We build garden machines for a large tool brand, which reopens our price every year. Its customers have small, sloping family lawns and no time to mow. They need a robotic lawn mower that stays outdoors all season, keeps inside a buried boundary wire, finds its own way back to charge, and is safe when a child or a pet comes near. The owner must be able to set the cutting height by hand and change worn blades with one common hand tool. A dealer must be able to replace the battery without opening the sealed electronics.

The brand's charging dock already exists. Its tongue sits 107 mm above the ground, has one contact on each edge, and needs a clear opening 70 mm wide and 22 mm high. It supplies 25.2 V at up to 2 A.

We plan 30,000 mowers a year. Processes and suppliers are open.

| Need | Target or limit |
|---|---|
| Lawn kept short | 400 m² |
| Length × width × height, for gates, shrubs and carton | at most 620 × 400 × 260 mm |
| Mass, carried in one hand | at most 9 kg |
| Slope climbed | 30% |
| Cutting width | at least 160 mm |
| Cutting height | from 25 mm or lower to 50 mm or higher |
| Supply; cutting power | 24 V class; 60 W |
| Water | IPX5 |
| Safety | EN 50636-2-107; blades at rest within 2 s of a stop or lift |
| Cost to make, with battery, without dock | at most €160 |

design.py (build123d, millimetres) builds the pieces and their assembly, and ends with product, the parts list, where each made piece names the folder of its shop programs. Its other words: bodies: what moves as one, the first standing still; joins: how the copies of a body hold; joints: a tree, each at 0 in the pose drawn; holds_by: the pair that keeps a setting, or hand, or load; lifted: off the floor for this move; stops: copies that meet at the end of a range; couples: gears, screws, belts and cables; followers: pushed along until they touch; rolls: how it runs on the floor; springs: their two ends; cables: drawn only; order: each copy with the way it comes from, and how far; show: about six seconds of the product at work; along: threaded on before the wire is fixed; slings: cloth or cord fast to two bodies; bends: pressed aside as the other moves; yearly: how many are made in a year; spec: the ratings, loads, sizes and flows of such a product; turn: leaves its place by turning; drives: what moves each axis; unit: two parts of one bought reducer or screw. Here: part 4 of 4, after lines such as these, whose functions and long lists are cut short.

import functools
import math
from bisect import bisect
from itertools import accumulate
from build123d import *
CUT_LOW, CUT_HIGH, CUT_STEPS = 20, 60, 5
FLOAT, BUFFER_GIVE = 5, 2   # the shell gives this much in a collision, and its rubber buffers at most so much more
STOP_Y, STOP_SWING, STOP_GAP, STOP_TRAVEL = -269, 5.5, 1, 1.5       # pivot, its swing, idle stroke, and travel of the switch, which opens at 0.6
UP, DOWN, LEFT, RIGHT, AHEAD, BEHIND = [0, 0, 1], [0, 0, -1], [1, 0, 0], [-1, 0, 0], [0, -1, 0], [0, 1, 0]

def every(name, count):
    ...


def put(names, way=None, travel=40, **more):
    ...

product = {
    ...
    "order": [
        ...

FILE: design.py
        {"group": "shell", "steps": [
            put("Shell-1"), put("Bump magnet-1", DOWN), put(every("Rain electrode", 2), UP, 20), put(["Stop switch-1", "Stop switch plunger-1"], UP, 50),
            put("Stop switch nut-1", DOWN), put(every("Stop spring", 2), UP), put("Stop button-1", UP), put(every("Keeper washer", 2), DOWN),
            put(every("Keeper screw", 2), DOWN), put("Stop plug-1", DOWN), put(every("Electrode receptacle", 2), DOWN), put("Lid-1", UP),
            put("Trim-1", UP), put("Rear panel-1", UP), put(every("Trim screw", 11), DOWN), put("Bumper-1", DOWN, 120),
            put(every("Nose screw", 2) + every("Bumper screw", 2), DOWN)]},
        put("Shell plug-1", UP, 15), put("@shell", UP, 200), put(every("Post eyelet", 3), DOWN, 90), put(every("Post screw", 3), DOWN, 90),
        put(every("Post sleeve", 3), DOWN, 60),
    ],
    "show": [
        {"move": {"lid": 100}, "seconds": 0.7}, {"move": {"height knob": 72}, "seconds": 0.5}, {"move": {"height knob": -144}, "seconds": 1.1},
        {"move": {"lid": 0}, "seconds": 0.6},
        {"move": {"roll": 450, "disc": -2160}, "seconds": 1.8, "steady": True}, {"move": {"shell float": FLOAT}, "seconds": 0.2},
        {"move": {"roll": 250, "disc": -3240, "shell float": 0, "left caster.turn": 180, "right caster.turn": 180}, "seconds": 1.2},
        {"move": {"stop button": STOP_SWING}, "seconds": 0.2}, {"move": {"stop button": 0}, "seconds": 0.2},
    ],
    "spec": {"size": [None, 550, 230], "grams": 8100, "volts": 24, "watts": 60, "ip": 5,
             "work": [{"drive": "height knob", "by": "hand", "out": "cut height", "travel": CUT_HIGH - CUT_LOW, "newtons": 6}]},
}
